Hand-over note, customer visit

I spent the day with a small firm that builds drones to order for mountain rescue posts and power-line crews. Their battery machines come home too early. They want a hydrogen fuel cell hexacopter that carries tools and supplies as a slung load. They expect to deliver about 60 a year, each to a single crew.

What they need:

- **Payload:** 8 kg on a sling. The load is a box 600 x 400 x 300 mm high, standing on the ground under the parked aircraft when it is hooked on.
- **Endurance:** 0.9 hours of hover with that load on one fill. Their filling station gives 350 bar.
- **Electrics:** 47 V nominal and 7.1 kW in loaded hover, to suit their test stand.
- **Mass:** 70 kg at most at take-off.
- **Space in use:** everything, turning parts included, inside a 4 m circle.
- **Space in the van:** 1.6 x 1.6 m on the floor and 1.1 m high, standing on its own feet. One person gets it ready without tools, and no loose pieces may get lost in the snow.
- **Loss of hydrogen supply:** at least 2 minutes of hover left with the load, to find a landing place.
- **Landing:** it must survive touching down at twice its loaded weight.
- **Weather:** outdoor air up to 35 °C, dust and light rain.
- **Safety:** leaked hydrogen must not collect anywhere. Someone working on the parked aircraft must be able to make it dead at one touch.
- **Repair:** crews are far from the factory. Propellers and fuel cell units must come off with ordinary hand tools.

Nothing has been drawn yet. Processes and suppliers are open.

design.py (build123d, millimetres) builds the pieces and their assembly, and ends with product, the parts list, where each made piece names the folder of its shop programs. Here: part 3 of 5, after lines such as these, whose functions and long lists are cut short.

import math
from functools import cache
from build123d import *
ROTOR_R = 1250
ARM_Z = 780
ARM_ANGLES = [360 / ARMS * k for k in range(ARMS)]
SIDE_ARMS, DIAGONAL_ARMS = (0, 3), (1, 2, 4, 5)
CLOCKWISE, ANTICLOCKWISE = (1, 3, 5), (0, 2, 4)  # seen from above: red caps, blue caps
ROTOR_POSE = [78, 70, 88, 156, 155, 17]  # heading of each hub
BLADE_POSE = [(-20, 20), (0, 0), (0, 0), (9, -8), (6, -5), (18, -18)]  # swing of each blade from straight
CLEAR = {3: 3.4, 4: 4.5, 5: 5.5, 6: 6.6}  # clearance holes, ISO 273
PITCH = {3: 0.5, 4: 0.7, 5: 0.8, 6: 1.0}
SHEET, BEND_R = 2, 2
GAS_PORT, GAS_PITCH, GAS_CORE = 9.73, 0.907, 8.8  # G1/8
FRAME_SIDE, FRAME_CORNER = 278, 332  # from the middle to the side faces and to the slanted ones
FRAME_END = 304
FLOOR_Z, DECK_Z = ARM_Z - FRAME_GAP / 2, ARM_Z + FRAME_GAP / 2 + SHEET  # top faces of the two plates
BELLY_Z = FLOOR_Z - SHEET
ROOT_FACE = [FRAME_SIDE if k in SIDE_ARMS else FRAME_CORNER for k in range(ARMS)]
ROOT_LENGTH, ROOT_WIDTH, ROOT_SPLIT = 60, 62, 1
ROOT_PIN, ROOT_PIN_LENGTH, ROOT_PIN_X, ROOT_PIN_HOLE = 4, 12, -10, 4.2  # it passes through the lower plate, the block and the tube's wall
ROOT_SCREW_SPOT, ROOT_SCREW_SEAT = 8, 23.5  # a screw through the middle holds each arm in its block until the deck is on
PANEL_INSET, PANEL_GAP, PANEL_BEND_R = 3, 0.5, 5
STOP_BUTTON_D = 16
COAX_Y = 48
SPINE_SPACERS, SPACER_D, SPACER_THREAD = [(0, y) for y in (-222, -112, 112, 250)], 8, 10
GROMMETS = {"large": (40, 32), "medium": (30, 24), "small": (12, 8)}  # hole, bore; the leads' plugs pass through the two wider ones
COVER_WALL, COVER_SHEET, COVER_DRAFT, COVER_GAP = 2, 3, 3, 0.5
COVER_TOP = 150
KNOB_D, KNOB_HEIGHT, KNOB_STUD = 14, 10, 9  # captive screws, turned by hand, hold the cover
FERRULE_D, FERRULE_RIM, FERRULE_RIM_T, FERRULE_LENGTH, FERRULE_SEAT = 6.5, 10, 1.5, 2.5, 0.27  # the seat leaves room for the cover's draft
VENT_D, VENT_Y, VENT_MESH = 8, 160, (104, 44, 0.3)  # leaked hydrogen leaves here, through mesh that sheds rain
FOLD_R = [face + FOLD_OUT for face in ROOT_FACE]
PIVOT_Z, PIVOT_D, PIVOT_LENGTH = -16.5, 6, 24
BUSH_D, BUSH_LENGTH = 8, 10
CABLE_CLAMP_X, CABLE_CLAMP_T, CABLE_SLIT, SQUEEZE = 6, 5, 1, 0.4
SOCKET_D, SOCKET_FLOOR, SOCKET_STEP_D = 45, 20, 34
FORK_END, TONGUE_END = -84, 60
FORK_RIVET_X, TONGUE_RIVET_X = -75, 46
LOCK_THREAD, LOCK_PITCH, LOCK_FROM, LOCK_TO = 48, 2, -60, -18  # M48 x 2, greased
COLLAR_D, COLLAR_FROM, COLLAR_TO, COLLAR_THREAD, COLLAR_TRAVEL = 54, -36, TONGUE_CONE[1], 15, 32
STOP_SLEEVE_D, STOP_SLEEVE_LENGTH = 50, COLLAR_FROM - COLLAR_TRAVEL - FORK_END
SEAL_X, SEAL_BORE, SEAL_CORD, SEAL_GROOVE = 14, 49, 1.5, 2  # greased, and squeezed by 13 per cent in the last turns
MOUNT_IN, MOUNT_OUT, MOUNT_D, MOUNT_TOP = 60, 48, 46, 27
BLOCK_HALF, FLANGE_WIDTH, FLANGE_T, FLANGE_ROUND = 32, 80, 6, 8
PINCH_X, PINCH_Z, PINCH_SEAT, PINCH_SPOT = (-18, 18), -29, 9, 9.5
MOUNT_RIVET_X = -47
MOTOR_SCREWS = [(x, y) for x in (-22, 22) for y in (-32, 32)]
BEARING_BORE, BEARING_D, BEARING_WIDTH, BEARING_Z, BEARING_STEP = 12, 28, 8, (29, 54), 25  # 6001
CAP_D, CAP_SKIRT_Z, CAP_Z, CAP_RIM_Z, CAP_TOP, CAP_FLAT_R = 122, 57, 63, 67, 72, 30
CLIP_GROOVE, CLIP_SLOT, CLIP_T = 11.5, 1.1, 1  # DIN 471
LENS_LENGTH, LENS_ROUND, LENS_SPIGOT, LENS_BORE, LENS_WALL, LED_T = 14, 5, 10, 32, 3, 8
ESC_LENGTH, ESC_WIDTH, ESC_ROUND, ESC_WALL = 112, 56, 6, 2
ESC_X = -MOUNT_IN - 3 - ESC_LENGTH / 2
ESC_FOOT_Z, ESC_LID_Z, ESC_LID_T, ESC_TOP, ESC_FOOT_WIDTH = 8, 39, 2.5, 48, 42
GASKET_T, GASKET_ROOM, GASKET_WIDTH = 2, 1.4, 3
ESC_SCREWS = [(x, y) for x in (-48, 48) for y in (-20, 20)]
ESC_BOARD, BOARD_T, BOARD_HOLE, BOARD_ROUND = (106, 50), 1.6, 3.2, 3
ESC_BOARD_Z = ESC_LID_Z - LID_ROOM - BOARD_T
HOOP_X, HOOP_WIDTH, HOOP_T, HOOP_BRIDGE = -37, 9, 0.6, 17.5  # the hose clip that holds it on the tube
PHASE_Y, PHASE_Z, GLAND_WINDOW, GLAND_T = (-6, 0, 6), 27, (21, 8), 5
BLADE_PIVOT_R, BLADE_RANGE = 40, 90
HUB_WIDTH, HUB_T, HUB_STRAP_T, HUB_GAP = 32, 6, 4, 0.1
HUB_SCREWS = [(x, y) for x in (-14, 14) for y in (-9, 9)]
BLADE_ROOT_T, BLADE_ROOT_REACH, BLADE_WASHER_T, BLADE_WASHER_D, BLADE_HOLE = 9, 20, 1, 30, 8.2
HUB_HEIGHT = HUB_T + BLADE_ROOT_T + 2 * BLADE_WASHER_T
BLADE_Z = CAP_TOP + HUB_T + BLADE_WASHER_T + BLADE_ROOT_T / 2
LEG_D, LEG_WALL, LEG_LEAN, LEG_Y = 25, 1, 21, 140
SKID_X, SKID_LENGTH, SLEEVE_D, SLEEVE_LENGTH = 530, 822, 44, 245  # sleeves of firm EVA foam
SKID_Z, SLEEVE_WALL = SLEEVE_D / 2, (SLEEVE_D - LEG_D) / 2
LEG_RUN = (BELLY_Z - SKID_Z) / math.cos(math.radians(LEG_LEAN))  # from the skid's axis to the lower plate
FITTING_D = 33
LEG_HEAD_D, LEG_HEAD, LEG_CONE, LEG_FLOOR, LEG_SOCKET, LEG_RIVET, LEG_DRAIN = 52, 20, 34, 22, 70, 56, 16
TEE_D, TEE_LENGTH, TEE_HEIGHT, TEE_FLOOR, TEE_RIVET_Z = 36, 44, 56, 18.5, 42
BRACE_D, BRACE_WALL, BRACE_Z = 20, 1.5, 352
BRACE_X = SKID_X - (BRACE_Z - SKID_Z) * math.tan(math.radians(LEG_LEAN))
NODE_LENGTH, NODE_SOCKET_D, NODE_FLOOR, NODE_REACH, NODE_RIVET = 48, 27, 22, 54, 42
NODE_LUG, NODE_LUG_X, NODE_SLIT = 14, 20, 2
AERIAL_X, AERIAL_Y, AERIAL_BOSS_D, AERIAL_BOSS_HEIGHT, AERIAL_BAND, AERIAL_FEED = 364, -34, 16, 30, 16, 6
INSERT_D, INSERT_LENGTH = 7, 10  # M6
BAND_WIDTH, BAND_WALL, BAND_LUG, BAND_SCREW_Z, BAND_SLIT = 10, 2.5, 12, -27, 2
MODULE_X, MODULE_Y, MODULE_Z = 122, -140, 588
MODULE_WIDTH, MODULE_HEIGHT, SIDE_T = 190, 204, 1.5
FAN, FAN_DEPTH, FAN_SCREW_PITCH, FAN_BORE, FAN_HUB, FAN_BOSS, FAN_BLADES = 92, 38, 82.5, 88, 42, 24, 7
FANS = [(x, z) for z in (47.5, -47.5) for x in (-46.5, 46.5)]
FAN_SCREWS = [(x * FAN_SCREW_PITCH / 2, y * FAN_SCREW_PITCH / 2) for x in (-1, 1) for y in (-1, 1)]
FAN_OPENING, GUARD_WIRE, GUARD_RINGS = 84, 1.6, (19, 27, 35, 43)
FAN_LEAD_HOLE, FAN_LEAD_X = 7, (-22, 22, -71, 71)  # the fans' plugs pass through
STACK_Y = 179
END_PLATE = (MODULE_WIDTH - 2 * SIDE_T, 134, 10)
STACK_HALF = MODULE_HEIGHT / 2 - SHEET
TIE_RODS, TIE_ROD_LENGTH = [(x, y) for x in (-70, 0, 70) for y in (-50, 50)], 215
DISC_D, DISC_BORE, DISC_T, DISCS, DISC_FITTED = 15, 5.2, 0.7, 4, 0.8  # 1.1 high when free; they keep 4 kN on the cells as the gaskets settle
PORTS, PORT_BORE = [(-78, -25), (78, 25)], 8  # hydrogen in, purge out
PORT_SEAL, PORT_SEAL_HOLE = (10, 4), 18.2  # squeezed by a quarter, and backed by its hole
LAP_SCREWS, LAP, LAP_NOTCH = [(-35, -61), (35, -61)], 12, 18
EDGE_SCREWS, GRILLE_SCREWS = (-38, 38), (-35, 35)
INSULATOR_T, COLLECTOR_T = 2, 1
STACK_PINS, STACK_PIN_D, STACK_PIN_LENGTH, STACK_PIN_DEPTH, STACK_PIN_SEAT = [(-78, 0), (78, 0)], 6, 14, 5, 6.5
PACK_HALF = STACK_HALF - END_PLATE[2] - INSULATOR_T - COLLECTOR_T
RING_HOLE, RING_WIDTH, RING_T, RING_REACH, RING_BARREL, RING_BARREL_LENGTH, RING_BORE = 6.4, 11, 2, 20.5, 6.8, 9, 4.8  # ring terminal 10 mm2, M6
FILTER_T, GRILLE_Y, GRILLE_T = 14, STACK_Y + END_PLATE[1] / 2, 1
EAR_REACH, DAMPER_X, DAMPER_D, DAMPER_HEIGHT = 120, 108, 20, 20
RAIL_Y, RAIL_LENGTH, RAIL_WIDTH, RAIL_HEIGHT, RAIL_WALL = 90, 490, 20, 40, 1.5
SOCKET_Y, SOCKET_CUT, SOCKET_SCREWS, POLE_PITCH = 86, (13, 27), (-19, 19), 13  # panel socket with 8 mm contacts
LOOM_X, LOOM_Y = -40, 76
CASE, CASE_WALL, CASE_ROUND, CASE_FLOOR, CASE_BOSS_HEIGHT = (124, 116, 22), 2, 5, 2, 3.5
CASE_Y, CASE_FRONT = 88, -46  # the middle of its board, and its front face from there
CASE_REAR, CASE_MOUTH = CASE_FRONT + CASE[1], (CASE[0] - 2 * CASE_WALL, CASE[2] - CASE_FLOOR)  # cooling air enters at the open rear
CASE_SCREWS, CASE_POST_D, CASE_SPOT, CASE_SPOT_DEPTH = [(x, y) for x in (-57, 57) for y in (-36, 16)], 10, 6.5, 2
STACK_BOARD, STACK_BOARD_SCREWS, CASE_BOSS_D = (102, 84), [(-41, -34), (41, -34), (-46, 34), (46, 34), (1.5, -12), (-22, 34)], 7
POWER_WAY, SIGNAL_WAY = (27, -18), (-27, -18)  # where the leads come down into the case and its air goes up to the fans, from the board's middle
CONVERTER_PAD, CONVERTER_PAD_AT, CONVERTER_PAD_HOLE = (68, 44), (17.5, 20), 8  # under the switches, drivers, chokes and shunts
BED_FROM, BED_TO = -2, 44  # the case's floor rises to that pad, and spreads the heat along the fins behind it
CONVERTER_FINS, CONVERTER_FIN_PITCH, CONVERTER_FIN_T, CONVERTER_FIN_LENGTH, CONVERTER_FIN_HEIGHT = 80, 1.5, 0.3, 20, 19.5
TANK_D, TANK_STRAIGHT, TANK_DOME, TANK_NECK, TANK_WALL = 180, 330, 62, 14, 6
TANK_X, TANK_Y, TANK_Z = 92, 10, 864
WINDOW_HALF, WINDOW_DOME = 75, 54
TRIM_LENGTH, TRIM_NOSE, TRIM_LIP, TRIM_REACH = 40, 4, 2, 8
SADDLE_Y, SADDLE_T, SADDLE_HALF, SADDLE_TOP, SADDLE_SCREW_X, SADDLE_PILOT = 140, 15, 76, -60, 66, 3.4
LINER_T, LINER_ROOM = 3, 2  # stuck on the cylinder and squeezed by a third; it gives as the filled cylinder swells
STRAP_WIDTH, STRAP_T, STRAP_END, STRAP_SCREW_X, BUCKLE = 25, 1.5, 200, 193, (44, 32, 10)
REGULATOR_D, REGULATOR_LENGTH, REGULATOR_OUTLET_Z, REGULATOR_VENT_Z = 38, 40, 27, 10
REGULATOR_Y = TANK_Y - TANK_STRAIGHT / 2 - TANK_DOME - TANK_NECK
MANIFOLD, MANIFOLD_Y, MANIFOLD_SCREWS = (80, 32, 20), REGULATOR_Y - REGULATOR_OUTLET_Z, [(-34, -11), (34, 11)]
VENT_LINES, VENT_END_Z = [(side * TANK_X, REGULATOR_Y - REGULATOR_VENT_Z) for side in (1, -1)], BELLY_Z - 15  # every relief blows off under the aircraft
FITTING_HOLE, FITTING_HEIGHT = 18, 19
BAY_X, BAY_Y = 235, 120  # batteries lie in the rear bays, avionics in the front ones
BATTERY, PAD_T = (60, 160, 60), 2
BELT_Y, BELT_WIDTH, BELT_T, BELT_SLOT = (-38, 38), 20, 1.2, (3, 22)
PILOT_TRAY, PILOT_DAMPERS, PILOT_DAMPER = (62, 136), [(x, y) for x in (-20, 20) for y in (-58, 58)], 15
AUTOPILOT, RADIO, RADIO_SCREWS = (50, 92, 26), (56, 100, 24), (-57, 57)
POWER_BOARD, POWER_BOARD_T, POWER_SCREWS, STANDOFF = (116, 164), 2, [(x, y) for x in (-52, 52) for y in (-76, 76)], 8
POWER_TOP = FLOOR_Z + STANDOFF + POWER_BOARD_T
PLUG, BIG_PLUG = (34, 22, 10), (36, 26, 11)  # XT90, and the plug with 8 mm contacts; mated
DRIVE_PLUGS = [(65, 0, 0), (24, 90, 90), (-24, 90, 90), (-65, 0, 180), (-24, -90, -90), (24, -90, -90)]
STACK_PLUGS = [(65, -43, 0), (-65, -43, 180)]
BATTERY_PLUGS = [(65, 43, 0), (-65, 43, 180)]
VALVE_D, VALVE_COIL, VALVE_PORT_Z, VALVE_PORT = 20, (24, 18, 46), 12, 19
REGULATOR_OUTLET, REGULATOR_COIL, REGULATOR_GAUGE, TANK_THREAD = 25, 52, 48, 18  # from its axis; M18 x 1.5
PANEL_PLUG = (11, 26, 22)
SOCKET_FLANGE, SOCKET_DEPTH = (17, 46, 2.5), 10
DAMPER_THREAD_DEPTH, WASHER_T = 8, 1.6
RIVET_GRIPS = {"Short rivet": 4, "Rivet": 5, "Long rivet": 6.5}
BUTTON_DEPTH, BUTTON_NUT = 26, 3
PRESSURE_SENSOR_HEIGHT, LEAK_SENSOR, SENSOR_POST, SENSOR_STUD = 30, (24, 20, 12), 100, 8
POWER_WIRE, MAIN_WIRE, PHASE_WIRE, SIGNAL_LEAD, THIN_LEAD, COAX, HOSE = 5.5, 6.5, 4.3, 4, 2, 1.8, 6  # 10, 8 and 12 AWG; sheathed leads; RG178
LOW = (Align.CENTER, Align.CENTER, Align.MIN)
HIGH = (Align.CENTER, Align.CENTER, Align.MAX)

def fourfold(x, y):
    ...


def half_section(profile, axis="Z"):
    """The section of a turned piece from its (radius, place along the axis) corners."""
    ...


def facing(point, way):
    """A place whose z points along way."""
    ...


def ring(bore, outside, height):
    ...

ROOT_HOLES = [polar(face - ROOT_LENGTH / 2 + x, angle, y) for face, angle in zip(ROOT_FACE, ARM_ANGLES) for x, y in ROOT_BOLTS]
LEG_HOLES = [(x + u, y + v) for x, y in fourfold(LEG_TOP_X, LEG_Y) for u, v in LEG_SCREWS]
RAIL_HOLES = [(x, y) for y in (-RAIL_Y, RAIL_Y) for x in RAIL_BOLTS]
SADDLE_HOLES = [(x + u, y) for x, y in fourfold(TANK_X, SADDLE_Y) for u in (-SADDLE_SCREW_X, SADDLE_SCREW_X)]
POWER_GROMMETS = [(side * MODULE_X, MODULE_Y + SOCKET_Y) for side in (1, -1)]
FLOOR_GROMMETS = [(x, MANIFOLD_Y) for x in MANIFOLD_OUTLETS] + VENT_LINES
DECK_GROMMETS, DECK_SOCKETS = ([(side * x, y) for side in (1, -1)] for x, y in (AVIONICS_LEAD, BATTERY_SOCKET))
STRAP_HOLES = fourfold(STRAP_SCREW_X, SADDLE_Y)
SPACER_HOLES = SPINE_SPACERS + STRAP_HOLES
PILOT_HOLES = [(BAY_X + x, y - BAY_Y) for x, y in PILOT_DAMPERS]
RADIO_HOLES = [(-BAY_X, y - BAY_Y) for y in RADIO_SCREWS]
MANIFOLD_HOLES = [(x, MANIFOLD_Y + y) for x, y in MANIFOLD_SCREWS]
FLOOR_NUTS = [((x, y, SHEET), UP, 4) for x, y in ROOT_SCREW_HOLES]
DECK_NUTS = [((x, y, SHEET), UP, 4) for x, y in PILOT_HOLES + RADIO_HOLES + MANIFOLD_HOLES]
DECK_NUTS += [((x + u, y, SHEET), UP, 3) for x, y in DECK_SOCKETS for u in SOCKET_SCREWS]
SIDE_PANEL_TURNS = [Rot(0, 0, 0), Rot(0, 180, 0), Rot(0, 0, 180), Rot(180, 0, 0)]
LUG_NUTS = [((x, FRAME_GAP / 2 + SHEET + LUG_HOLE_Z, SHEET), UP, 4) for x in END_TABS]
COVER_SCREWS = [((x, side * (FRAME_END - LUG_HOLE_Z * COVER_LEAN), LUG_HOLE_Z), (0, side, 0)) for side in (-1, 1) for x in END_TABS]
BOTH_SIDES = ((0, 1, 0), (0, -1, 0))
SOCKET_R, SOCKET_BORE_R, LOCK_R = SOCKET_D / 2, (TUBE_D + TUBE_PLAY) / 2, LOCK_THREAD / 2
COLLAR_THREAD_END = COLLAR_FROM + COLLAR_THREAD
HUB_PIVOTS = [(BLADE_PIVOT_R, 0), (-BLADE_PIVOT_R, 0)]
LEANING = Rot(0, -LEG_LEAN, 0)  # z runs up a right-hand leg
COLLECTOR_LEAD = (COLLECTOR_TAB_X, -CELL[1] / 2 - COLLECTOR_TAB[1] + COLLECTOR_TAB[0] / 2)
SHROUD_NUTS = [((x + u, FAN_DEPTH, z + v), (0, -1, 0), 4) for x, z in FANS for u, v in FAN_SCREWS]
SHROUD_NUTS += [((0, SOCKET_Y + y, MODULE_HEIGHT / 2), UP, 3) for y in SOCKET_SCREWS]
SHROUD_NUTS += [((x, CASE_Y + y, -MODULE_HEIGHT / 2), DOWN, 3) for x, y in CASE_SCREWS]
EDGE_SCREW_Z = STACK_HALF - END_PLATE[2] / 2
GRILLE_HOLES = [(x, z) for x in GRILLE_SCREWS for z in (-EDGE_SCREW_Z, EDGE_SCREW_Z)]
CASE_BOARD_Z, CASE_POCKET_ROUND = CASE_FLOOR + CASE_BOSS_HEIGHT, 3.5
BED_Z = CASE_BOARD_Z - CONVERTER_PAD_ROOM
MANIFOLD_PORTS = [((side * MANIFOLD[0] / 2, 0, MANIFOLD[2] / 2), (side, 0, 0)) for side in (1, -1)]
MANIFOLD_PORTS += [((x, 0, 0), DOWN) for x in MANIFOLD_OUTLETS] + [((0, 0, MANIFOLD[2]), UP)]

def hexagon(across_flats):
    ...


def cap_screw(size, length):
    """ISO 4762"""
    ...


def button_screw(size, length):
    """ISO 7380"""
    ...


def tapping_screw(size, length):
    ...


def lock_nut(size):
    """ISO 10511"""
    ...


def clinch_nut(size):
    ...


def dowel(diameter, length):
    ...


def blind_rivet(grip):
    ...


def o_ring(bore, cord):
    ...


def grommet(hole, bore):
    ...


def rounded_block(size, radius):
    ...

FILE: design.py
@cache
def make_gas_valve():
    """G1/8 below, a push-in port for 6 mm hose toward -y."""
    with BuildPart() as valve:
        Cylinder(GAS_PORT / 2, 6, align=HIGH)
        extrude(hexagon(17), 5)
        with Locations((0, 0, 5)):
            Cylinder(VALVE_D / 2, VALVE_COIL[1] - 5, align=LOW)
        with Locations((0, 0, VALVE_COIL[1])):
            Cylinder(VALVE_COIL[0] / 2, VALVE_COIL[2] - VALVE_COIL[1], align=LOW)
        with Locations(facing((0, 0, VALVE_PORT_Z), (0, -1, 0))):
            Cylinder(5.5, VALVE_PORT, align=LOW)
            Cylinder(2, VALVE_PORT, align=LOW, mode=Mode.SUBTRACT)
        with Locations((0, 0, VALVE_PORT_Z + 2.5)):
            Hole(2.5, VALVE_PORT_Z + 10)
    return valve.part


@cache
def make_hydrogen_cylinder():
    with BuildPart() as tank:
        for wall, mode in ((0, Mode.ADD), (TANK_WALL, Mode.SUBTRACT)):
            with BuildSketch(Plane.XZ):
                with Locations((0, TANK_STRAIGHT / 2), (0, -TANK_STRAIGHT / 2)):
                    Ellipse(TANK_D / 2 - wall, TANK_DOME - wall)
                Rectangle(TANK_D - 2 * wall, TANK_STRAIGHT)
                split(bisect_by=Plane.YZ)
            revolve(axis=Axis.Z, mode=mode)
        with Locations((0, 0, TANK_Y - REGULATOR_Y)):
            Cylinder(17, TANK_NECK + TANK_WALL + 3, align=HIGH)
            Hole(TANK_THREAD / 2, 2 * TANK_NECK)
    return tank.part


@cache
def make_saddle_liner():
    with BuildPart() as liner:
        add(ring(TANK_D, TANK_D + 2 * LINER_T, SADDLE_T))
        split(bisect_by=Plane.XZ.offset(-SADDLE_TOP))
    return liner.part


@cache
def make_edge_trim():
    """On the end of a window in the deck; its nose points to -y, and the cylinder's dome bears on it."""
    with BuildPart() as trim:
        with BuildSketch(Plane.YZ):
            with Locations(((TRIM_REACH - TRIM_NOSE) / 2, -SHEET / 2)):
                RectangleRounded(TRIM_REACH + TRIM_NOSE, SHEET + 2 * TRIM_LIP, 0.5)
            Rectangle(TRIM_REACH, SHEET, align=(Align.MIN, Align.MAX), mode=Mode.SUBTRACT)
        extrude(amount=TRIM_LENGTH / 2, both=True)
    return trim.part


@cache
def make_lead_bush():
    with BuildPart() as bush:
        Cylinder((FAN_LEAD_HOLE + SQUEEZE) / 2, SHEET, align=HIGH)
        Cylinder(FAN_LEAD_HOLE / 2 + 1.5, 1.5, align=LOW)
        Hole(THIN_LEAD / 2 + 0.2)
    return bush.part


@cache
def make_aerial_insert():
    with BuildPart() as insert:
        Cylinder(INSERT_D / 2, INSERT_LENGTH, align=HIGH)
        Hole(6 / 2)
    return insert.part


@cache
def make_regulator():
    """Cylinder valve and regulator in one: hand wheel to +y, shut-off coil to +x, transducer to -x, outlet and vent to -y, fill nipple on its end."""
    middle = (0, 0, REGULATOR_LENGTH / 2)
    with BuildPart() as unit:
        Cylinder(TANK_THREAD / 2, TANK_NECK + 2, align=HIGH)
        Cylinder(REGULATOR_D / 2, REGULATOR_LENGTH, align=LOW)
        chamfer(unit.edges().group_by(Axis.Z)[-1], 2)
        Cylinder(4, REGULATOR_LENGTH + 10, align=LOW)
        with Locations(facing(middle, (0, 1, 0))):
            Cylinder(5, 24, align=LOW)
            with Locations((0, 0, 26)):
                Cylinder(11, 8)
        for way, diameter, reach in (((1, 0, 0), VALVE_COIL[0], REGULATOR_COIL), ((-1, 0, 0), 13, REGULATOR_GAUGE)):
            with Locations(facing(middle, way)):
                Cylinder(diameter / 2, reach, align=LOW)
        for z, bore in ((REGULATOR_OUTLET_Z, REGULATOR_OUTLET), (REGULATOR_VENT_Z, 10)):  # the vent is shut by its glass bulb
            with Locations(facing((0, -REGULATOR_OUTLET, z), (0, -1, 0))):
                Cylinder(6, REGULATOR_OUTLET, align=HIGH)
                Hole(2, bore)
        with Locations((0, 0, REGULATOR_OUTLET_Z + 2.5)):
            Hole(2.5, REGULATOR_LENGTH + TANK_NECK)
    return unit.part


def port_fitting(open_end):
    with BuildPart() as fitting:
        Cylinder(GAS_PORT / 2, 6, align=HIGH)
        extrude(hexagon(13), 5)
        Cylinder(5.9, FITTING_HEIGHT - 2.5, align=LOW)
        Cylinder(5, FITTING_HEIGHT, align=LOW)
        with Locations((0, 0, FITTING_HEIGHT if open_end else 0)):
            Hole(2.25, FITTING_HEIGHT + 6)
        with Locations((0, 0, FITTING_HEIGHT)):
            Hole(HOSE / 2, 17 if open_end else 12)
    return fitting.part


@cache
def make_hose_fitting():
    return port_fitting(open_end=True)


@cache
def make_relief_valve():
    return port_fitting(open_end=False)


@cache
def make_pressure_sensor():
    with BuildPart() as sensor:
        Cylinder(GAS_PORT / 2, 6, align=HIGH)
        extrude(hexagon(14), 6)
        Cylinder(6.5, PRESSURE_SENSOR_HEIGHT, align=LOW)
        chamfer(sensor.edges().group_by(Axis.Z)[-1], 2)
    return sensor.part


@cache
def make_leak_sensor():
    with BuildPart() as sensor:
        add(rounded_block(LEAK_SENSOR, 3))
        Cylinder(5, LEAK_SENSOR[2] + 5, align=LOW)
        Cylinder(4 / 2, SENSOR_STUD, align=HIGH)
    return sensor.part


@cache
def make_sensor_post():
    with BuildPart() as post:
        extrude(hexagon(7), SENSOR_POST)
        Cylinder(4 / 2, SENSOR_STUD, align=HIGH)
        with Locations((0, 0, SENSOR_POST)):
            Hole(4 / 2, SPACER_THREAD)
    return post.part


@cache
def make_vent_mesh():
    return rounded_block(VENT_MESH, 6)

@cache
def make_disc_spring_stack():
    height, notch = DISCS * DISC_FITTED, DISC_FITTED - DISC_T
    with BuildPart() as stack:
        Cylinder(DISC_D / 2, height, align=LOW)
        Hole(DISC_BORE / 2)
        for k in range(1, DISCS, 2):
            revolve(half_section([(DISC_BORE / 2 + 1, k * DISC_FITTED), *[(DISC_D / 2, k * DISC_FITTED + way * notch) for way in (-1, 1)]]), Axis.Z, mode=Mode.SUBTRACT)
    return stack.part


@cache
def make_ring_terminal():
    with BuildPart() as lug:
        with BuildSketch():
            Circle(RING_WIDTH / 2)
            Rectangle(RING_REACH - RING_BARREL_LENGTH, RING_WIDTH, align=(Align.MIN, Align.CENTER))
            Circle(RING_HOLE / 2, mode=Mode.SUBTRACT)
        extrude(amount=RING_T)
        with Locations(facing((RING_REACH, 0, RING_BARREL / 2), (1, 0, 0))):
            Cylinder(RING_BARREL / 2, RING_BARREL_LENGTH + 3, align=HIGH)
            Hole(RING_BORE / 2, RING_BARREL_LENGTH)
    return lug.part


@cache
def make_module_damper():
    with BuildPart() as damper:
        Cylinder(DAMPER_D / 2, DAMPER_HEIGHT, align=LOW)
        with Locations(facing((0, 0, 0), (0, 0, -1)), (0, 0, DAMPER_HEIGHT)):
            Hole(6 / 2, DAMPER_THREAD_DEPTH)
    return damper.part


@cache
def make_autopilot_damper():
    with BuildPart() as damper:
        Cylinder(PILOT_DAMPER / 2, PILOT_DAMPER, align=LOW)
        Cylinder(4 / 2, 6, align=HIGH)
        with Locations((0, 0, PILOT_DAMPER)):
            Hole(4 / 2, 5)
    return damper.part


@cache
def make_power_socket():
    with BuildPart() as socket:
        add(rounded_block(SOCKET_FLANGE, 5))
        Box(SOCKET_CUT[0] - 0.6, SOCKET_CUT[1] - 0.6, SOCKET_DEPTH, align=HIGH)
        with Locations(*[(0, y) for y in SOCKET_SCREWS]):
            Hole(3.2 / 2)
    return socket.part


def keyed_plug(size):
    """A mated pair of XT plugs lying along x; the bevelled edge is their key."""
    with BuildPart() as plug:
        Box(*size, align=LOW)
        chamfer(plug.edges().filter_by(Axis.X).group_by(Axis.Y)[-1], size[2] / 4)
    return plug.part


@cache
def make_drive_plug():
    return keyed_plug(PLUG)


@cache
def make_supply_plug():
    return keyed_plug(BIG_PLUG)


@cache
def make_power_plug():
    with BuildPart() as plug:
        Box(*PANEL_PLUG, align=LOW)
        chamfer(plug.edges().filter_by(Axis.Z).group_by(Axis.Y)[-1], PANEL_PLUG[0] / 4)
    return plug.part


@cache
def make_standoff():
    with BuildPart() as standoff:
        extrude(hexagon(5.5), STANDOFF)
        Hole(3 / 2)
    return standoff.part


@cache
def make_battery():
    with BuildPart() as pack:
        Box(*BATTERY, align=LOW)
        fillet(pack.edges().filter_by(Axis.Y), 3)
    return pack.part


@cache
def make_battery_strap():
    top = PAD_T + BATTERY[2]
    with BuildPart() as strap:
        with BuildSketch(Plane.XZ):
            with Locations((0, (top - SHEET) / 2)):
                RectangleRounded(BATTERY[0] + 2 * BELT_T, top + SHEET + 2 * BELT_T, BELT_T)
                Rectangle(BATTERY[0], top + SHEET, mode=Mode.SUBTRACT)
        extrude(amount=BELT_WIDTH / 2, both=True)
    return strap.part


@cache
def make_autopilot():
    with BuildPart() as unit:
        add(rounded_block((*AUTOPILOT[:2], 16), 5))
        add(rounded_block((38, 38, AUTOPILOT[2]), 3))
    return unit.part


@cache
def make_radio():
    with BuildPart() as unit:
        add(rounded_block(RADIO, 4))
        add(rounded_block((20, RADIO[1] + 26, 2), 5))
        with Locations(*[(0, y) for y in RADIO_SCREWS]):
            Hole(CLEAR[4] / 2)
    return unit.part


@cache
def make_stop_button():
    with BuildPart() as button:
        revolve(half_section([(0, 2.5), (6, 2.5), (6, 2), (8, 2), (9, 1), (9, 0), (STOP_BUTTON_D / 2, 0), (STOP_BUTTON_D / 2, -16), (7, -16), (7, -BUTTON_DEPTH), (0, -BUTTON_DEPTH)]), Axis.Z)
    return button.part


@cache
def make_button_nut():
    with BuildPart() as nut:
        extrude(hexagon(19), BUTTON_NUT)
        Hole(STOP_BUTTON_D / 2)
    return nut.part


@cache
def make_hinge_bush():
    return ring(PIVOT_D + 0.03, BUSH_D, BUSH_LENGTH)


@cache
def make_blade_washer():
    return ring(BLADE_HOLE, BLADE_WASHER_D, BLADE_WASHER_T)


@cache
def make_rail_washer():
    return ring(6.4, 12, WASHER_T)


@cache
def make_tie_rod():
    with BuildPart() as rod:
        Cylinder(5 / 2, TIE_ROD_LENGTH, align=HIGH)
    return rod.part


def make_root_pin():
    return dowel(ROOT_PIN, ROOT_PIN_LENGTH)


def make_root_bolt():
    return cap_screw(5, 70)


def make_root_screw():
    return cap_screw(4, 60)


def make_spacer_screw():
    return button_screw(4, 10)


def make_root_nut():
    return lock_nut(5)


@cache
def make_cover_ferrule():
    with BuildPart() as ferrule:
        Cylinder(FERRULE_RIM / 2, FERRULE_RIM_T, align=LOW)
        Cylinder(FERRULE_D / 2, FERRULE_LENGTH, align=HIGH)
        Hole(CLEAR[4] / 2)
    return ferrule.part


@cache
def make_cover_screw():
    """Shown driven; when undone, it stays in its ferrule and its spring draws it clear of the lug."""
    with BuildPart() as knob:
        Cylinder(KNOB_D / 2, KNOB_HEIGHT, align=LOW)
        with PolarLocations(KNOB_D / 2 + 1, 8):
            Cylinder(2, KNOB_HEIGHT, align=LOW, mode=Mode.SUBTRACT)
        Cylinder(4 / 2, KNOB_STUD, align=HIGH)
    return knob.part


def make_large_grommet():
    return grommet(*GROMMETS["large"])


def make_medium_grommet():
    return grommet(*GROMMETS["medium"])


def make_small_grommet():
    return grommet(*GROMMETS["small"])


def make_hinge_pin():
    return dowel(PIVOT_D, PIVOT_LENGTH)


def make_collar_seal():
    return o_ring(SEAL_BORE, SEAL_CORD)


def make_short_rivet():
    return blind_rivet(RIVET_GRIPS["Short rivet"])


def make_rivet():
    return blind_rivet(RIVET_GRIPS["Rivet"])


def make_long_rivet():
    return blind_rivet(RIVET_GRIPS["Long rivet"])


def make_pinch_screw():
    return cap_screw(5, 20)


def make_motor_screw():
    return cap_screw(4, 12)


def make_lid_screw():
    return tapping_screw(2.9, 16)


def make_band_screw():
    return cap_screw(3, 16)


def make_band_nut():
    return lock_nut(3)


def make_hub_screw():
    return cap_screw(4, 30)


def make_blade_nut():
    return lock_nut(6)


def make_leg_screw():
    return cap_screw(4, 10)


def make_brace_screw():
    return cap_screw(4, 20)


def make_brace_nut():
    return lock_nut(4)


def make_rail_bolt():
    return cap_screw(6, 50)


def make_hanger_screw():
    return button_screw(6, 8)


def make_port_seal():
    return o_ring(*PORT_SEAL)


def make_terminal_screw():
    return button_screw(6, 12)


def make_terminal_nut():
    return lock_nut(6)


def make_stack_pin():
    return dowel(STACK_PIN_D, STACK_PIN_LENGTH)


def make_large_clinch_nut():
    return clinch_nut(4)


def make_small_clinch_nut():
    return clinch_nut(3)


def make_tie_nut():
    return lock_nut(5)


def make_housing_screw():
    return button_screw(4, 10)


def make_fan_screw():
    return button_screw(4, 45)


def make_socket_screw():
    return button_screw(3, 8)


def make_case_screw():
    return button_screw(3, 25)


def make_stack_board_screw():
    return button_screw(3, 6)


def make_saddle_screw():
    return tapping_screw(4.2, 13)


def make_manifold_screw():
    return cap_screw(4, 25)


def make_deck_screw():
    return button_screw(4, 6)


def make_standoff_screw():
    return button_screw(3, 5)


# ================================================================ where each copy stands
TURN_OVER = Rot(180, 0, 0)
ALONG_X = Rot(0, 90, 0)  # z along the arm
PANEL_AT = [Pos(0, 0, ARM_Z) * turn for turn in SIDE_PANEL_TURNS]
ARM = [Rot(0, 0, angle) * Pos(0, 0, ARM_Z) for angle in ARM_ANGLES]
ROOT = [arm * Pos(face - ROOT_LENGTH / 2, 0, 0) for arm, face in zip(ARM, ROOT_FACE)]
FOLD = [arm * Pos(radius, 0, 0) for arm, radius in zip(ARM, FOLD_R)]
POD = [arm * Pos(ROTOR_R, 0, 0) for arm in ARM]
ESC = [pod * Pos(ESC_X, 0, 0) for pod in POD]
ROTOR = [pod * Rot(0, 0, pose - angle) for pod, pose, angle in zip(POD, ROTOR_POSE, ARM_ANGLES)]
HUB = [rotor * Pos(0, 0, CAP_TOP) for rotor in ROTOR]
BLADE = [[rotor * Rot(0, 0, 180 * n) * Pos(BLADE_PIVOT_R, 0, BLADE_Z) * Rot(0, 0, swing) for n, swing in enumerate(pose)] for rotor, pose in zip(ROTOR, BLADE_POSE)]
GEAR = [Rot(0, 0, 0), Rot(0, 0, 180)]
FOOT = [gear * Pos(SKID_X, y, SKID_Z) * LEANING for gear in GEAR for y in (-LEG_Y, LEG_Y)]
SKID = [gear * Pos(SKID_X, 0, SKID_Z) * LEANING * Rot(0, -90, 0) * Rot(0, 0, 90) for gear in GEAR]  # x along the tube, z inboard
NODE = [[gear * Pos(BRACE_X, y, BRACE_Z) for gear in GEAR] for y in (-LEG_Y, LEG_Y)]
AERIAL = [Pos(side * AERIAL_X, 0, ARM_Z) for side in (1, -1)]
MODULE = [Pos(side * MODULE_X, MODULE_Y, MODULE_Z) for side in (1, -1)]
STACK = [module * Pos(0, STACK_Y, 0) for module in MODULE]
FAN_AT = [module * Pos(x, 0, z) * Rot(90, 0, 0) for module in MODULE for x, z in FANS]
CASE_AT = [module * Pos(0, CASE_Y, -MODULE_HEIGHT / 2 - CASE[2]) for module in MODULE]
SOCKET_AT = [module * Pos(0, SOCKET_Y, MODULE_HEIGHT / 2) for module in MODULE] + [Pos(x, y, DECK_Z) * Rot(0, 0, 90) for x, y in DECK_SOCKETS]
TANK = [Pos(side * TANK_X, TANK_Y, TANK_Z) * Rot(90, 0, 0) for side in (1, -1)]
MANIFOLD_AT = [Pos(0, MANIFOLD_Y, DECK_Z)]
BAY = [Pos(side * BAY_X, BAY_Y, DECK_Z) for side in (1, -1)]
PILOT_AT = [Pos(BAY_X, -BAY_Y, DECK_Z + PILOT_DAMPER)]
BUTTON_AT = [facing((0, FRAME_END - PANEL_INSET, ARM_Z), (0, 1, 0))]
DECK_AT = Pos(0, 0, DECK_Z - SHEET)
FRONT_AT, REAR_AT = (turn * Pos(0, PANEL_INSET + SHEET - FRAME_END, ARM_Z) * Rot(90, 0, 0) for turn in GEAR)
SADDLE_AT = [Pos(x, y + SADDLE_T / 2, TANK_Z) * Rot(90, 0, 0) for x, y in fourfold(TANK_X, SADDLE_Y)]
ENDS = (Rot(0, 180, 0), Location())  # of a stack: lower, upper
TERMINAL = [stack * place for stack in STACK for place in (Pos(-COLLECTOR_LEAD[0], COLLECTOR_LEAD[1], -PACK_HALF) * Rot(0, 0, -18),
                                                           Pos(*COLLECTOR_LEAD, PACK_HALF) * Rot(0, 0, -90) * TURN_OVER)]  # x along the lead
NUT_SHEETS = {"Lower plate-1": (Pos(0, 0, BELLY_Z), FLOOR_NUTS), "Shroud-1": (MODULE[0], SHROUD_NUTS), "Shroud-2": (MODULE[1], SHROUD_NUTS), "Upper plate-1": (DECK_AT, DECK_NUTS),
              "Front panel-1": (FRONT_AT, LUG_NUTS), "Rear panel-1": (REAR_AT, LUG_NUTS)}
CLINCHED = {piece: [(sheet, place * facing(Vector(at) - Vector(way) * SHEET, -Vector(way)))
                    for sheet, (place, seats) in NUT_SHEETS.items() for at, way, size in seats if size == wanted]
            for piece, wanted in (("Large clinch nut", 4), ("Small clinch nut", 3))}


def on(frames, *places):
    """Each of the places in each of the frames."""
    return [frame * place for frame in frames for place in places]


def level(points, z, turn=Rot(0, 0, 0)):
    return [Pos(x, y, z) * turn for x, y in points]


def across(x, half, z=0):
    """Places on both sides of a round piece, facing out along y."""
    return [facing((x, way[1] * half, z), way) for way in BOTH_SIDES]


def plugs(rows):
    return [Pos(x, y, POWER_TOP) * Rot(0, 0, heading) for x, y, heading in rows]


def node_fastener(side):
    return on(NODE[0] + NODE[1], LEANING * facing((NODE_LUG_X, side * NODE_LUG / 2, 0), (0, side, 0)))


def pick(frames, arms):
    return [frames[k] for k in arms]


AT = {
    # centre frame
    "Lower plate": [Pos(0, 0, BELLY_Z)],
    "Upper plate": [DECK_AT],
    "Side panel": PANEL_AT,
    "Front panel": [FRONT_AT],
    "Rear panel": [REAR_AT],
    "Large clinch nut": [place for _, place in CLINCHED["Large clinch nut"]],
    "Small clinch nut": [place for _, place in CLINCHED["Small clinch nut"]],
    "Root clamp": on(ROOT, TURN_OVER, Location()),
    "Root pin": on(ROOT, Pos(ROOT_PIN_X, 0, BELLY_Z - ARM_Z)),
    "Root screw": on(ROOT, Pos(0, 0, ROOT_SCREW_SEAT)),
    "Frame spacer": level(SPACER_HOLES, DECK_Z - SHEET, ALONG_X),
    "Spacer screw": level(SPACER_HOLES, BELLY_Z, TURN_OVER) + level(SPINE_SPACERS[1:], DECK_Z) + level(STRAP_HOLES, DECK_Z + STRAP_T),
    "Root bolt": level(ROOT_HOLES, DECK_Z),
    "Root nut": level(ROOT_HOLES, BELLY_Z, TURN_OVER),
    "Cover": [Pos(0, 0, DECK_Z)],
    "Vent mesh": [Pos(0, y, DECK_Z + COVER_TOP - COVER_WALL - VENT_MESH[2]) for y in (-VENT_Y, VENT_Y)],
    "Cover ferrule": on([Pos(0, 0, DECK_Z)], *[facing(Vector(at) + Vector(way) * FERRULE_SEAT, way) for at, way in COVER_SCREWS]),
    "Cover screw": on([Pos(0, 0, DECK_Z)], *[facing(Vector(at) + Vector(way) * (FERRULE_SEAT + FERRULE_RIM_T), way) for at, way in COVER_SCREWS]),
    "Stop button": BUTTON_AT,
    "Button nut": on(BUTTON_AT, Pos(0, 0, -SHEET) * TURN_OVER),
    "Large grommet": level(POWER_GROMMETS, FLOOR_Z) + on(MODULE, Pos(POWER_WAY[0], CASE_Y + POWER_WAY[1], -STACK_HALF)),
    "Medium grommet": on(MODULE, Pos(SIGNAL_WAY[0], CASE_Y + SIGNAL_WAY[1], -STACK_HALF), Pos(LOOM_X, LOOM_Y, MODULE_HEIGHT / 2)) + level(DECK_GROMMETS, DECK_Z),
    "Small grommet": on(PANEL_AT, facing((FRAME_SIDE - PANEL_INSET, COAX_Y, 0), (1, 0, 0))) + level(VENT_LINES, DECK_Z) + level(FLOOR_GROMMETS, FLOOR_Z),
    # arms
    "Inner tube": on(ROOT, Pos(-ROOT_LENGTH / 2, 0, 0)),
    "Hinge fork": FOLD,
    "Hinge tongue": FOLD,
    "Lock collar": FOLD,
    "Hinge pin": on(FOLD, facing((0, -PIVOT_LENGTH / 2, PIVOT_Z), (0, 1, 0))),
    "Hinge bush": on(FOLD, facing((0, -BUSH_LENGTH / 2, PIVOT_Z), (0, 1, 0))),
    "Collar seal": on(FOLD, Pos(SEAL_X, 0, 0) * ALONG_X),
    "Cable clamp": on(FOLD, Location(Plane.YZ.offset(CABLE_CLAMP_X))),
    "Stop sleeve": on(FOLD, Pos(FORK_END, 0, 0)),
    "Long rivet": on(FOLD, *across(FORK_RIVET_X, STOP_SLEEVE_D / 2)) + on(FOOT, facing((-TEE_D / 2, 0, 0), (-1, 0, 0))),
    "Short rivet": on(FOLD, *across(TONGUE_RIVET_X, SOCKET_R)) + on(POD, across(MOUNT_RIVET_X, MOUNT_D / 2)[0]),
    "Long outer tube": on(pick(FOLD, SIDE_ARMS), Pos(SOCKET_FLOOR, 0, 0)),
    "Short outer tube": on(pick(FOLD, DIAGONAL_ARMS), Pos(SOCKET_FLOOR, 0, 0)),
    # drive pods
    "Motor mount": POD,
    "Pinch screw": on(POD, *[facing((x, PINCH_SEAT, PINCH_Z), (0, 1, 0)) for x in PINCH_X]),
    "Lamp lens": on(POD, Pos(MOUNT_OUT, 0, 0) * ALONG_X),
    "Lamp module": on(POD, Pos(MOUNT_OUT + LENS_LENGTH - LENS_WALL - LED_T, 0, 0) * ALONG_X),
    "Motor base": POD,
    "Motor screw": on(POD, *level(MOTOR_SCREWS, MOUNT_TOP - FLANGE_T, TURN_OVER)),
    "Stator": POD,
    "Bearing outer ring": on(POD, *[Pos(0, 0, z) for z in BEARING_Z]),
    "Bearing inner ring": on(ROTOR, *[Pos(0, 0, z) for z in BEARING_Z]),
    "Bearing spacer": on(ROTOR, Pos(0, 0, BEARING_Z[0] + BEARING_WIDTH)),
    "Rotor shaft": ROTOR,
    "Circlip": on(ROTOR, Pos(0, 0, BEARING_Z[0] - CLIP_T)),
    "Magnet ring": ROTOR,
    "Blue rotor cap": pick(ROTOR, ANTICLOCKWISE),
    "Red rotor cap": pick(ROTOR, CLOCKWISE),
    "Controller tub": ESC,
    "Speed board": on(ESC, Pos(0, 0, ESC_BOARD_Z + BOARD_T) * TURN_OVER),
    "Gap pad": on(ESC, Pos(0, 0, ESC_BOARD_Z + BOARD_T)),
    "Wire gland": on(ESC, Pos(0, 0, PHASE_Z) * Location(Plane.YZ.offset((ESC_LENGTH - ESC_WALL - GLAND_T) / 2))),
    "Lid gasket": on(ESC, Pos(0, 0, ESC_LID_Z - GASKET_T)),
    "Controller lid": on(ESC, Pos(0, 0, ESC_LID_Z)),
    "Lid screw": on(ESC, *level(ESC_SCREWS, ESC_LID_Z + ESC_LID_T)),
    "Hose clip": on(ESC, Pos(HOOP_X, 0, 0)),
    "Hose clip worm": on(ESC, Pos(HOOP_X, 0, 0)),
    # propellers
    "Blue propeller hub": pick(HUB, ANTICLOCKWISE),
    "Red propeller hub": pick(HUB, CLOCKWISE),
    "Hub strap": on(HUB, Pos(0, 0, HUB_HEIGHT)),
    "Hub screw": on(HUB, *level(HUB_SCREWS, HUB_HEIGHT + HUB_STRAP_T)),
    "Blade pin": on(HUB, *level(HUB_PIVOTS, 0)),
    "Blade nut": on(HUB, *level(HUB_PIVOTS, HUB_HEIGHT + HUB_STRAP_T)),
    "Blade washer": on(HUB, *level(HUB_PIVOTS, HUB_T), *level(HUB_PIVOTS, HUB_HEIGHT - BLADE_WASHER_T)),
    "Anticlockwise blade": [place for k in ANTICLOCKWISE for place in BLADE[k]],
    "Clockwise blade": [place for k in CLOCKWISE for place in BLADE[k]],
    # landing gear
    "Leg socket": on(FOOT, Pos(0, 0, LEG_RUN)),
    "Leg screw": level(LEG_HOLES, FLOOR_Z),
    "Leg": on(FOOT, Pos(0, 0, TEE_FLOOR) * Rot(0, -90, 0)),
    "Skid tee": FOOT,
    "Skid": on(SKID, Pos(-SKID_LENGTH / 2, 0, 0)),
    "Skid sleeve": on(SKID, Pos(-SKID_LENGTH / 2, 0, 0), Pos(SKID_LENGTH / 2 - SLEEVE_LENGTH, 0, 0)),
    "Tube plug": on(SKID, *[facing((side * SKID_LENGTH / 2, 0, 0), (side, 0, 0)) for side in (-1, 1)]),
    "Right brace clamp": NODE[0],
    "Left brace clamp": NODE[1],
    "Brace screw": node_fastener(1),
    "Brace nut": node_fastener(-1),
    "Side brace": on(NODE[0], Pos(0, NODE_FLOOR, 0) * Rot(0, 0, 90)),
    "Cross brace": [Pos(NODE_FLOOR - BRACE_X, y, BRACE_Z) for y in (-LEG_Y, LEG_Y)],
    "Rivet": on(FOOT, facing((-FITTING_D / 2, 0, TEE_RIVET_Z), (-1, 0, 0)), *across(0, FITTING_D / 2, LEG_RUN - LEG_RIVET))
    + [node * Pos(x, y, -NODE_SOCKET_D / 2) * TURN_OVER for nodes, hand in zip(NODE, (1, -1)) for node in nodes for x, y in ((0, hand * NODE_RIVET), (-NODE_RIVET, 0))]
    + on(NODE[0], across(0, FITTING_D / 2)[1]) + on(NODE[1], across(0, FITTING_D / 2)[0]),
    "Aerial clamp": AERIAL,
    "Band screw": on(AERIAL, across(0, BAND_LUG / 2, BAND_SCREW_Z)[0]),
    "Band nut": on(AERIAL, across(0, BAND_LUG / 2, BAND_SCREW_Z)[1]),
    "Aerial insert": on(AERIAL, *[Pos(0, AERIAL_Y, 0) * turn * Pos(0, 0, AERIAL_BOSS_HEIGHT / 2) for turn in (Location(), TURN_OVER)]),
    "Satellite aerial": on(AERIAL, Pos(0, AERIAL_Y, AERIAL_BOSS_HEIGHT / 2)),
    "Radio aerial": on(AERIAL, Pos(0, AERIAL_Y, -AERIAL_BOSS_HEIGHT / 2) * TURN_OVER),
    # fuel cell modules
    "Rail": [Pos(0, y, BELLY_Z - RAIL_HEIGHT / 2) for y in (-RAIL_Y, RAIL_Y)],
    "Rail sleeve": level(RAIL_HOLES, BELLY_Z, ALONG_X),
    "Rail washer": level(RAIL_HOLES, FLOOR_Z),
    "Rail bolt": level(RAIL_HOLES, FLOOR_Z + WASHER_T),
    "Module damper": level(RAIL_HOLES, BELLY_Z - RAIL_HEIGHT - DAMPER_HEIGHT),
    "Hanger screw": level(RAIL_HOLES, MODULE_Z + MODULE_HEIGHT / 2 - SIDE_T, TURN_OVER),
    "Lower end plate": on(STACK, ENDS[0] * Pos(0, 0, STACK_HALF)),
    "Upper end plate": on(STACK, Pos(0, 0, STACK_HALF)),
    "Insulator": on(STACK, *[turn * Pos(0, 0, PACK_HALF + COLLECTOR_T) for turn in ENDS]),
    "Collector": on(STACK, *[turn * Pos(0, 0, PACK_HALF) for turn in ENDS]),
    "Cell pack": STACK,
    "Stack pin": on(STACK, *[turn * place for turn in ENDS for place in level(STACK_PINS, PACK_HALF - STACK_PIN_DEPTH)]),
    "Port seal": on(STACK, *level(PORTS, PACK_HALF + (COLLECTOR_T + INSULATOR_T) / 2)),
    "Tie rod": on(STACK, *level(TIE_RODS, TIE_ROD_LENGTH - STACK_HALF)),
    "Disc spring stack": on(STACK, *level(TIE_RODS, STACK_HALF)),
    "Tie nut": on(STACK, *level(TIE_RODS, STACK_HALF + DISCS * DISC_FITTED)),
    "Ring terminal": TERMINAL,
    "Terminal screw": on(TERMINAL, Pos(0, 0, -COLLECTOR_T) * TURN_OVER),
    "Terminal nut": on(TERMINAL, Pos(0, 0, RING_T)),
    "Gas valve": on(STACK, *level(PORTS, STACK_HALF)),
    "Shroud": MODULE,
    "Lead bush": on(MODULE, *[facing((x, FAN_DEPTH + SHEET, 0), (0, 1, 0)) for x in FAN_LEAD_X]),
    "Grille": on(MODULE, Pos(0, GRILLE_Y + GRILLE_T, 0) * Rot(90, 0, 0)),
    "Air filter": on(MODULE, Pos(0, GRILLE_Y, 0) * Rot(90, 0, 0)),
    "Right module side": MODULE,
    "Left module side": MODULE,
    "Air seal": on(STACK, *[Pos(side * END_PLATE[0] / 2, 0, 0) * Rot(0, -90 * side, 0) for side in (1, -1)]),
    "Housing screw": on(STACK, *[facing((x, y, side * MODULE_HEIGHT / 2), (0, 0, side)) for x, y in LAP_SCREWS for side in (1, -1)],
                        *[facing((x, END_PLATE[1] / 2 + GRILLE_T, z), (0, 1, 0)) for x, z in GRILLE_HOLES],
                        *[facing((side * MODULE_WIDTH / 2, y, z), (side, 0, 0)) for side in (1, -1) for y in EDGE_SCREWS for z in (-EDGE_SCREW_Z, EDGE_SCREW_Z)]),
    "Fan frame": FAN_AT,
    "Fan rotor": FAN_AT,
    "Fan guard": FAN_AT,
    "Fan screw": on(FAN_AT, *level(FAN_SCREWS, GUARD_WIRE)),
    "Power socket": SOCKET_AT,
    "Socket screw": on(SOCKET_AT, *[Pos(0, y, SOCKET_FLANGE[2]) for y in SOCKET_SCREWS]),
    "Power plug": on(SOCKET_AT, Pos(0, 0, SOCKET_FLANGE[2])),
    "Control case": CASE_AT,
    "Case screw": on(CASE_AT, *level(CASE_SCREWS, CASE_SPOT_DEPTH, TURN_OVER)),
    "Converter pad": on(CASE_AT, Pos(*CONVERTER_PAD_AT, BED_Z)),
    "Converter fins": on(CASE_AT, Pos(-(CONVERTER_FINS - 1) * CONVERTER_FIN_PITCH / 2, BED_TO, CASE_FLOOR)),
    "Case filter": on(CASE_AT, Pos(0, BED_TO + CONVERTER_FIN_LENGTH, CASE_FLOOR + CASE_MOUTH[1] / 2) * Rot(-90, 0, 0)),
    "Stack board": on(CASE_AT, Pos(0, 0, CASE_BOARD_Z)),
    "Stack board screw": on(CASE_AT, *level(STACK_BOARD_SCREWS, CASE_BOARD_Z + BOARD_T)),
    # gas and electrics
    "Saddle": SADDLE_AT,
    "Saddle liner": SADDLE_AT,
    "Saddle screw": level(SADDLE_HOLES, BELLY_Z, TURN_OVER),
    "Edge trim": on([Pos(x, TANK_Y, DECK_Z) for x in (TANK_X, -TANK_X)], *[Rot(0, 0, turn) * Pos(0, TANK_STRAIGHT / 2 + WINDOW_DOME, 0) for turn in (0, 180)]),
    "Hydrogen cylinder": TANK,
    "Regulator": on(TANK, Pos(0, 0, TANK_Y - REGULATOR_Y)),
    "Cylinder strap": [Pos(0, y, DECK_Z) for y in (-SADDLE_Y, SADDLE_Y)],
    "Manifold": MANIFOLD_AT,
    "Manifold screw": level(MANIFOLD_HOLES, DECK_Z + MANIFOLD[2]),
    "Hose fitting": on(MANIFOLD_AT, *[facing(*port) for port in MANIFOLD_PORTS[:4]]),
    "Relief valve": on(MANIFOLD_AT, facing(*MANIFOLD_PORTS[4])),
    "Pressure sensor": on(MANIFOLD_AT, facing(*MANIFOLD_PORTS[5])),
    "Sensor post": level(SPINE_SPACERS[:1], DECK_Z),
    "Leak sensor": level(SPINE_SPACERS[:1], DECK_Z + SENSOR_POST),
    "Deck screw": level(RADIO_HOLES, DECK_Z + 2) + level(PILOT_HOLES, DECK_Z + PILOT_DAMPER + SHEET),
    "Battery pad": BAY,

    "Battery": on(BAY, Pos(0, 0, PAD_T)),
    "Battery strap": on(BAY, *[Pos(0, y, 0) for y in BELT_Y]),
    "Autopilot damper": level(PILOT_HOLES, DECK_Z),
    "Autopilot tray": PILOT_AT,
    "Autopilot": on(PILOT_AT, Pos(0, 0, SHEET)),
    "Radio": [Pos(-BAY_X, -BAY_Y, DECK_Z)],
    "Standoff": level(POWER_SCREWS, FLOOR_Z),
    "Standoff screw": level(POWER_SCREWS, BELLY_Z, TURN_OVER) + level(POWER_SCREWS, POWER_TOP),
    "Power board": [Pos(0, 0, FLOOR_Z + STANDOFF)],
    "Drive plug": plugs(DRIVE_PLUGS),
    "Supply plug": plugs(STACK_PLUGS + BATTERY_PLUGS),
}


# ================================================================ pieces
def made(folder, material, finish, **more):
    return {"folder": folder, "material": material, "finish": finish, **more}


def bought(name, material, finish, grams, **more):
    return {"bought": name, "material": material, "finish": finish, "grams": grams, **more}


def standard(name, finish="blackened steel"):
    return {"bought": name, "finish": finish}


def thread(male, diameter, pitch, start, end):
    return {"male": male, "d": diameter, "pitch": pitch, "from": list(start), "to": list(end)}


ALLOY, SHEET_ALLOY, TUBE_ALLOY = "aluminium 6061-T6", "aluminium 5052-H32", "aluminium 7075-T6"
FIN_ALLOY = "aluminium 1050-H14"
BLACK, BLACK_PLASTIC = "#202226 anodised aluminium", "black plastic"
BLUE, RED = "#1c4f94 anodised aluminium", "#8c2434 anodised aluminium"
MOTOR_SET = "frameless outrunner motor 11020, 60 KV, to 70 V, 40 A and 6 N m continuous, 75 A and 12 N m peak"
FAN_UNIT = "axial fan 92 x 92 x 38 with brushless motor, 48 V 30 W, 280 m3/h, runs on 36 to 75 V"
SOCKET_UNIT = "keyed anti-spark panel socket with its cable plug, 8 mm contacts, 110 A continuous, 180 A peak"
BUTTON_UNIT = "stop switch, 16 mm panel button, latching, closes when pressed, 3 A"
BLADE_UNIT = "carbon folding propeller blade 44 inch, {}, root 9 thick, 8 mm pivot, in balanced pairs, to 3000 rpm"
CLIP_UNIT = "worm-drive hose clip 32 to 50, 9 mm band"
COVER_SCREW_UNIT = "captive panel screw M4 with spring, 14 mm knob and ferrule for a 6.6 mm hole"
G_EIGHTH = [thread(True, GAS_PORT, GAS_PITCH, (0, 0, 0), (0, 0, -6))]
SENSOR_THREAD = thread(True, 4, PITCH[4], (0, 0, 0), (0, 0, -SENSOR_STUD))
AERIAL_STUD = [thread(True, 6, PITCH[6], (0, 0, 0), (0, 0, -10))]

PIECES = {
    "Lower plate": made("lower_plate", ALLOY, BLACK),
    "Upper plate": made("upper_plate", ALLOY, BLACK),
    "Side panel": made("side_panel", SHEET_ALLOY, BLACK),
    "Front panel": made("front_panel", SHEET_ALLOY, BLACK),
    "Rear panel": made("rear_panel", SHEET_ALLOY, BLACK),
    "Root clamp": made("root_clamp", ALLOY, BLACK),
    "Frame spacer": made("frame_spacer", ALLOY, BLACK),
    "Cover": made("cover", "ASA", "#b42330 plastic"),
    "Inner tube": made("inner_tube", TUBE_ALLOY, BLACK),
    "Long outer tube": made("long_outer_tube", TUBE_ALLOY, BLACK),
    "Short outer tube": made("short_outer_tube", TUBE_ALLOY, BLACK),
    "Hinge fork": made("hinge_fork", ALLOY, BLACK, threads=[thread(True, LOCK_THREAD, LOCK_PITCH, (LOCK_TO, 0, 0), (LOCK_FROM, 0, 0))]),
    "Hinge tongue": made("hinge_tongue", ALLOY, BLACK),
    "Lock collar": made("lock_collar", ALLOY, BLACK, threads=[thread(False, LOCK_THREAD, LOCK_PITCH, (COLLAR_FROM, 0, 0), (COLLAR_THREAD_END, 0, 0))]),
    "Stop sleeve": made("stop_sleeve", ALLOY, BLACK),
    "Cable clamp": made("cable_clamp", "silicone", "black rubber"),
    "Motor mount": made("motor_mount", ALLOY, BLACK),
    "Lamp lens": made("lamp_lens", "acrylic", "clear"),
    "Motor base": made("motor_base", ALLOY, BLACK),
    "Bearing spacer": made("bearing_spacer", ALLOY, "aluminium"),
    "Rotor shaft": made("rotor_shaft", "stainless steel 420", "stainless steel"),
    "Blue rotor cap": made("rotor_cap", ALLOY, BLUE),
    "Red rotor cap": made("rotor_cap", ALLOY, RED),
    "Controller tub": made("controller_tub", "PA12", BLACK_PLASTIC),
    "Wire gland": made("wire_gland", "silicone", "black rubber"),
    "Lid gasket": made("lid_gasket", "foam", "black foam"),
    "Speed board": made("speed_board", "FR4", "green"),
    "Gap pad": made("gap_pad", "silicone", "grey rubber"),
    "Controller lid": made("controller_lid", ALLOY, BLACK),
    "Blue propeller hub": made("propeller_hub", ALLOY, BLUE),
    "Red propeller hub": made("propeller_hub", ALLOY, RED),
    "Hub strap": made("hub_strap", ALLOY, BLACK),
    "Blade pin": made("blade_pin", "stainless steel 420", "stainless steel"),
    "Leg socket": made("leg_socket", ALLOY, BLACK),
    "Leg": made("leg", TUBE_ALLOY, BLACK),
    "Skid tee": made("skid_tee", ALLOY, BLACK),
    "Skid": made("skid", TUBE_ALLOY, BLACK),
    "Skid sleeve": made("skid_sleeve", "foam", "black foam"),
    "Right brace clamp": made("right_brace_clamp", "PA12", BLACK_PLASTIC),
    "Left brace clamp": made("left_brace_clamp", "PA12", BLACK_PLASTIC),
    "Side brace": made("side_brace", ALLOY, BLACK),
    "Cross brace": made("cross_brace", ALLOY, BLACK),
    "Aerial clamp": made("aerial_clamp", "PA12", BLACK_PLASTIC),
    "Rail": made("rail", ALLOY, BLACK),
    "Rail sleeve": made("rail_sleeve", ALLOY, "aluminium"),
    "Lower end plate": made("lower_end_plate", ALLOY, BLACK, threads=[thread(False, 5, PITCH[5], (x, y, 0), (x, y, -END_PLATE[2])) for x, y in TIE_RODS]),
    "Upper end plate": made("upper_end_plate", ALLOY, BLACK),
    "Insulator": made("insulator", "acetal (POM)", "white plastic"),
    "Collector": made("collector", "copper", "gold"),
    "Shroud": made("shroud", SHEET_ALLOY, "aluminium"),
    "Grille": made("grille", SHEET_ALLOY, BLACK),
    "Air filter": made("air_filter", "foam", "dark grey foam"),
    "Air seal": made("air_seal", "foam", "black foam"),
    "Right module side": made("right_module_side", SHEET_ALLOY, BLACK),
    "Left module side": made("left_module_side", SHEET_ALLOY, BLACK),
    "Control case": made("control_case", ALLOY, "aluminium"),
    "Converter pad": made("converter_pad", "silicone", "grey rubber"),
    "Converter fins": made("converter_fins", FIN_ALLOY, "aluminium"),
    "Case filter": made("case_filter", "foam", "dark grey foam"),
    "Stack board": made("stack_board", "FR4", "green"),
    "Saddle": made("saddle", "acetal (POM)", BLACK_PLASTIC),
    "Manifold": made("manifold", ALLOY, "aluminium"),
    "Battery pad": made("battery_pad", "rubber EPDM", "black rubber"),
    "Autopilot tray": made("autopilot_tray", SHEET_ALLOY, BLACK),
    "Power board": made("power_board", "FR4", "green"),

    "Anticlockwise blade": bought(BLADE_UNIT.format("anticlockwise"), "carbon fibre and epoxy", "#26272b plastic", 130),
    "Clockwise blade": bought(BLADE_UNIT.format("clockwise"), "carbon fibre and epoxy", "#26272b plastic", 130),
    "Stator": bought(MOTOR_SET, "electrical steel, wound with copper", "copper", 620),
    "Magnet ring": bought(MOTOR_SET, "steel, with neodymium magnets", "blackened steel", 220),
    "Bearing inner ring": standard("BEARING 6001", "steel"),
    "Bearing outer ring": standard("BEARING 6001", "steel"),
    "Circlip": bought("shaft circlip DIN 471 12 x 1, groove 11.5 x 1.1", "spring steel", "blackened spring steel", 0.5, flexible=True),
    "Lamp module": bought("LED navigation lamp module 32 mm, 12 V 1 W", "aluminium", "white plastic", 9),
    "Hose clip": bought(CLIP_UNIT, "stainless steel", "blackened steel", 8, flexible=True),
    "Hose clip worm": bought(CLIP_UNIT, "stainless steel", "blackened steel", 10),
    "Hinge pin": standard("ISO2338 6x24", "steel"),
    "Hinge bush": bought("wrapped composite bush 6 x 8 x 10", "mild steel strip with sintered bronze and PTFE lining", "tin-plated steel", 1.7),
    "Collar seal": standard("ORING 49x1.5", "black rubber"),
    "Blade washer": bought("PTFE washer 8.2 x 30 x 1", "PTFE", BLACK_PLASTIC, 1),
    "Tube plug": bought("rubber end plug for a 25 x 1 tube", "rubber", "black rubber", 4),
    "Aerial insert": standard("INSERT M6x10", "brass"),
    "Satellite aerial": bought("helical GNSS antenna 14 x 70, M6 stud", "ABS", BLACK_PLASTIC, 18, threads=AERIAL_STUD),
    "Radio aerial": bought("telemetry whip antenna 135, M6 stud", "ABS", BLACK_PLASTIC, 16, threads=AERIAL_STUD),
    "Fan frame": bought(FAN_UNIT, "aluminium", "aluminium", 160, inside=BLACK_PLASTIC),
    "Fan rotor": bought(FAN_UNIT, "pbt, glass-filled, on a steel ring magnet", BLACK_PLASTIC, 85),
    "Fan guard": bought("wire finger guard for a 92 mm fan", "steel", "black paint", 22),
    "Cell pack": bought("open-cathode PEM fuel cell pack, 72 cells, 47 V 90 A 4.2 kW, 68 V open", "graphite", "dark grey plastic", 3500),
    "Port seal": {**standard("ORING 10x4", "black rubber"), "material": "rubber FKM"},
    "Disc spring stack": bought("four disc springs 15 x 5.2 x 0.7 in series, 4.4 high when free, 670 N at 3.2", "spring steel", "blackened steel", 3.4),
    "Ring terminal": bought("bare ring terminal 10 mm2, M6", "copper, tinned", "tin", 3.6),
    "Stack pin": bought("insulating dowel pin 6 x 14, PEEK", "PEEK", "#b9a98a plastic", 0.6),
    "Gas valve": bought("hydrogen solenoid valve 2/2, G1/8, 12 V DC 3 W, closed at rest", "stainless steel", "stainless steel", 70, threads=G_EIGHTH),
    "Hydrogen cylinder": bought("composite hydrogen cylinder 9 l, 350 bar, M18 x 1.5", "carbon fibre on an aluminium liner", "#303236 plastic", 3200,
                                threads=[thread(False, TANK_THREAD, 1.5, (0, 0, TANK_Y - REGULATOR_Y), (0, 0, TANK_Y - REGULATOR_Y - TANK_NECK - 6))]),
    "Regulator": bought("hydrogen cylinder valve and regulator, 350 to 0.5 bar, with shut-off solenoid 48 V DC 3 W closed at rest, transducer 0 to 400 bar 5 V, "
                        "fill nipple, check valve and piped thermal relief", "aluminium", "aluminium", 420,
                        threads=[thread(True, TANK_THREAD, 1.5, (0, 0, 0), (0, 0, -TANK_NECK - 2))]),
    "Cylinder strap": bought("polyester webbing strap 25 mm with cam buckle and two steel end plates, 2.5 kN", "fabric", "black fabric", 75, flexible=True),
    "Hose fitting": bought("push-in pneumatic fitting G1/8, 6 mm tube, straight, 10 bar", "brass", "nickel", 14, threads=G_EIGHTH),
    "Relief valve": bought("pressure relief valve G1/8, 1 bar, with a push-in outlet for 6 mm tube", "brass", "brass", 18, threads=G_EIGHTH),
    "Pressure sensor": bought("pressure transducer G1/8, 0 to 2 bar, 5 V", "stainless steel", "stainless steel", 30, threads=G_EIGHTH),
    "Leak sensor": bought("hydrogen leak sensor, 0 to 4 per cent, 5 V, M4 stud", "PA6", BLACK_PLASTIC, 8, threads=[SENSOR_THREAD]),
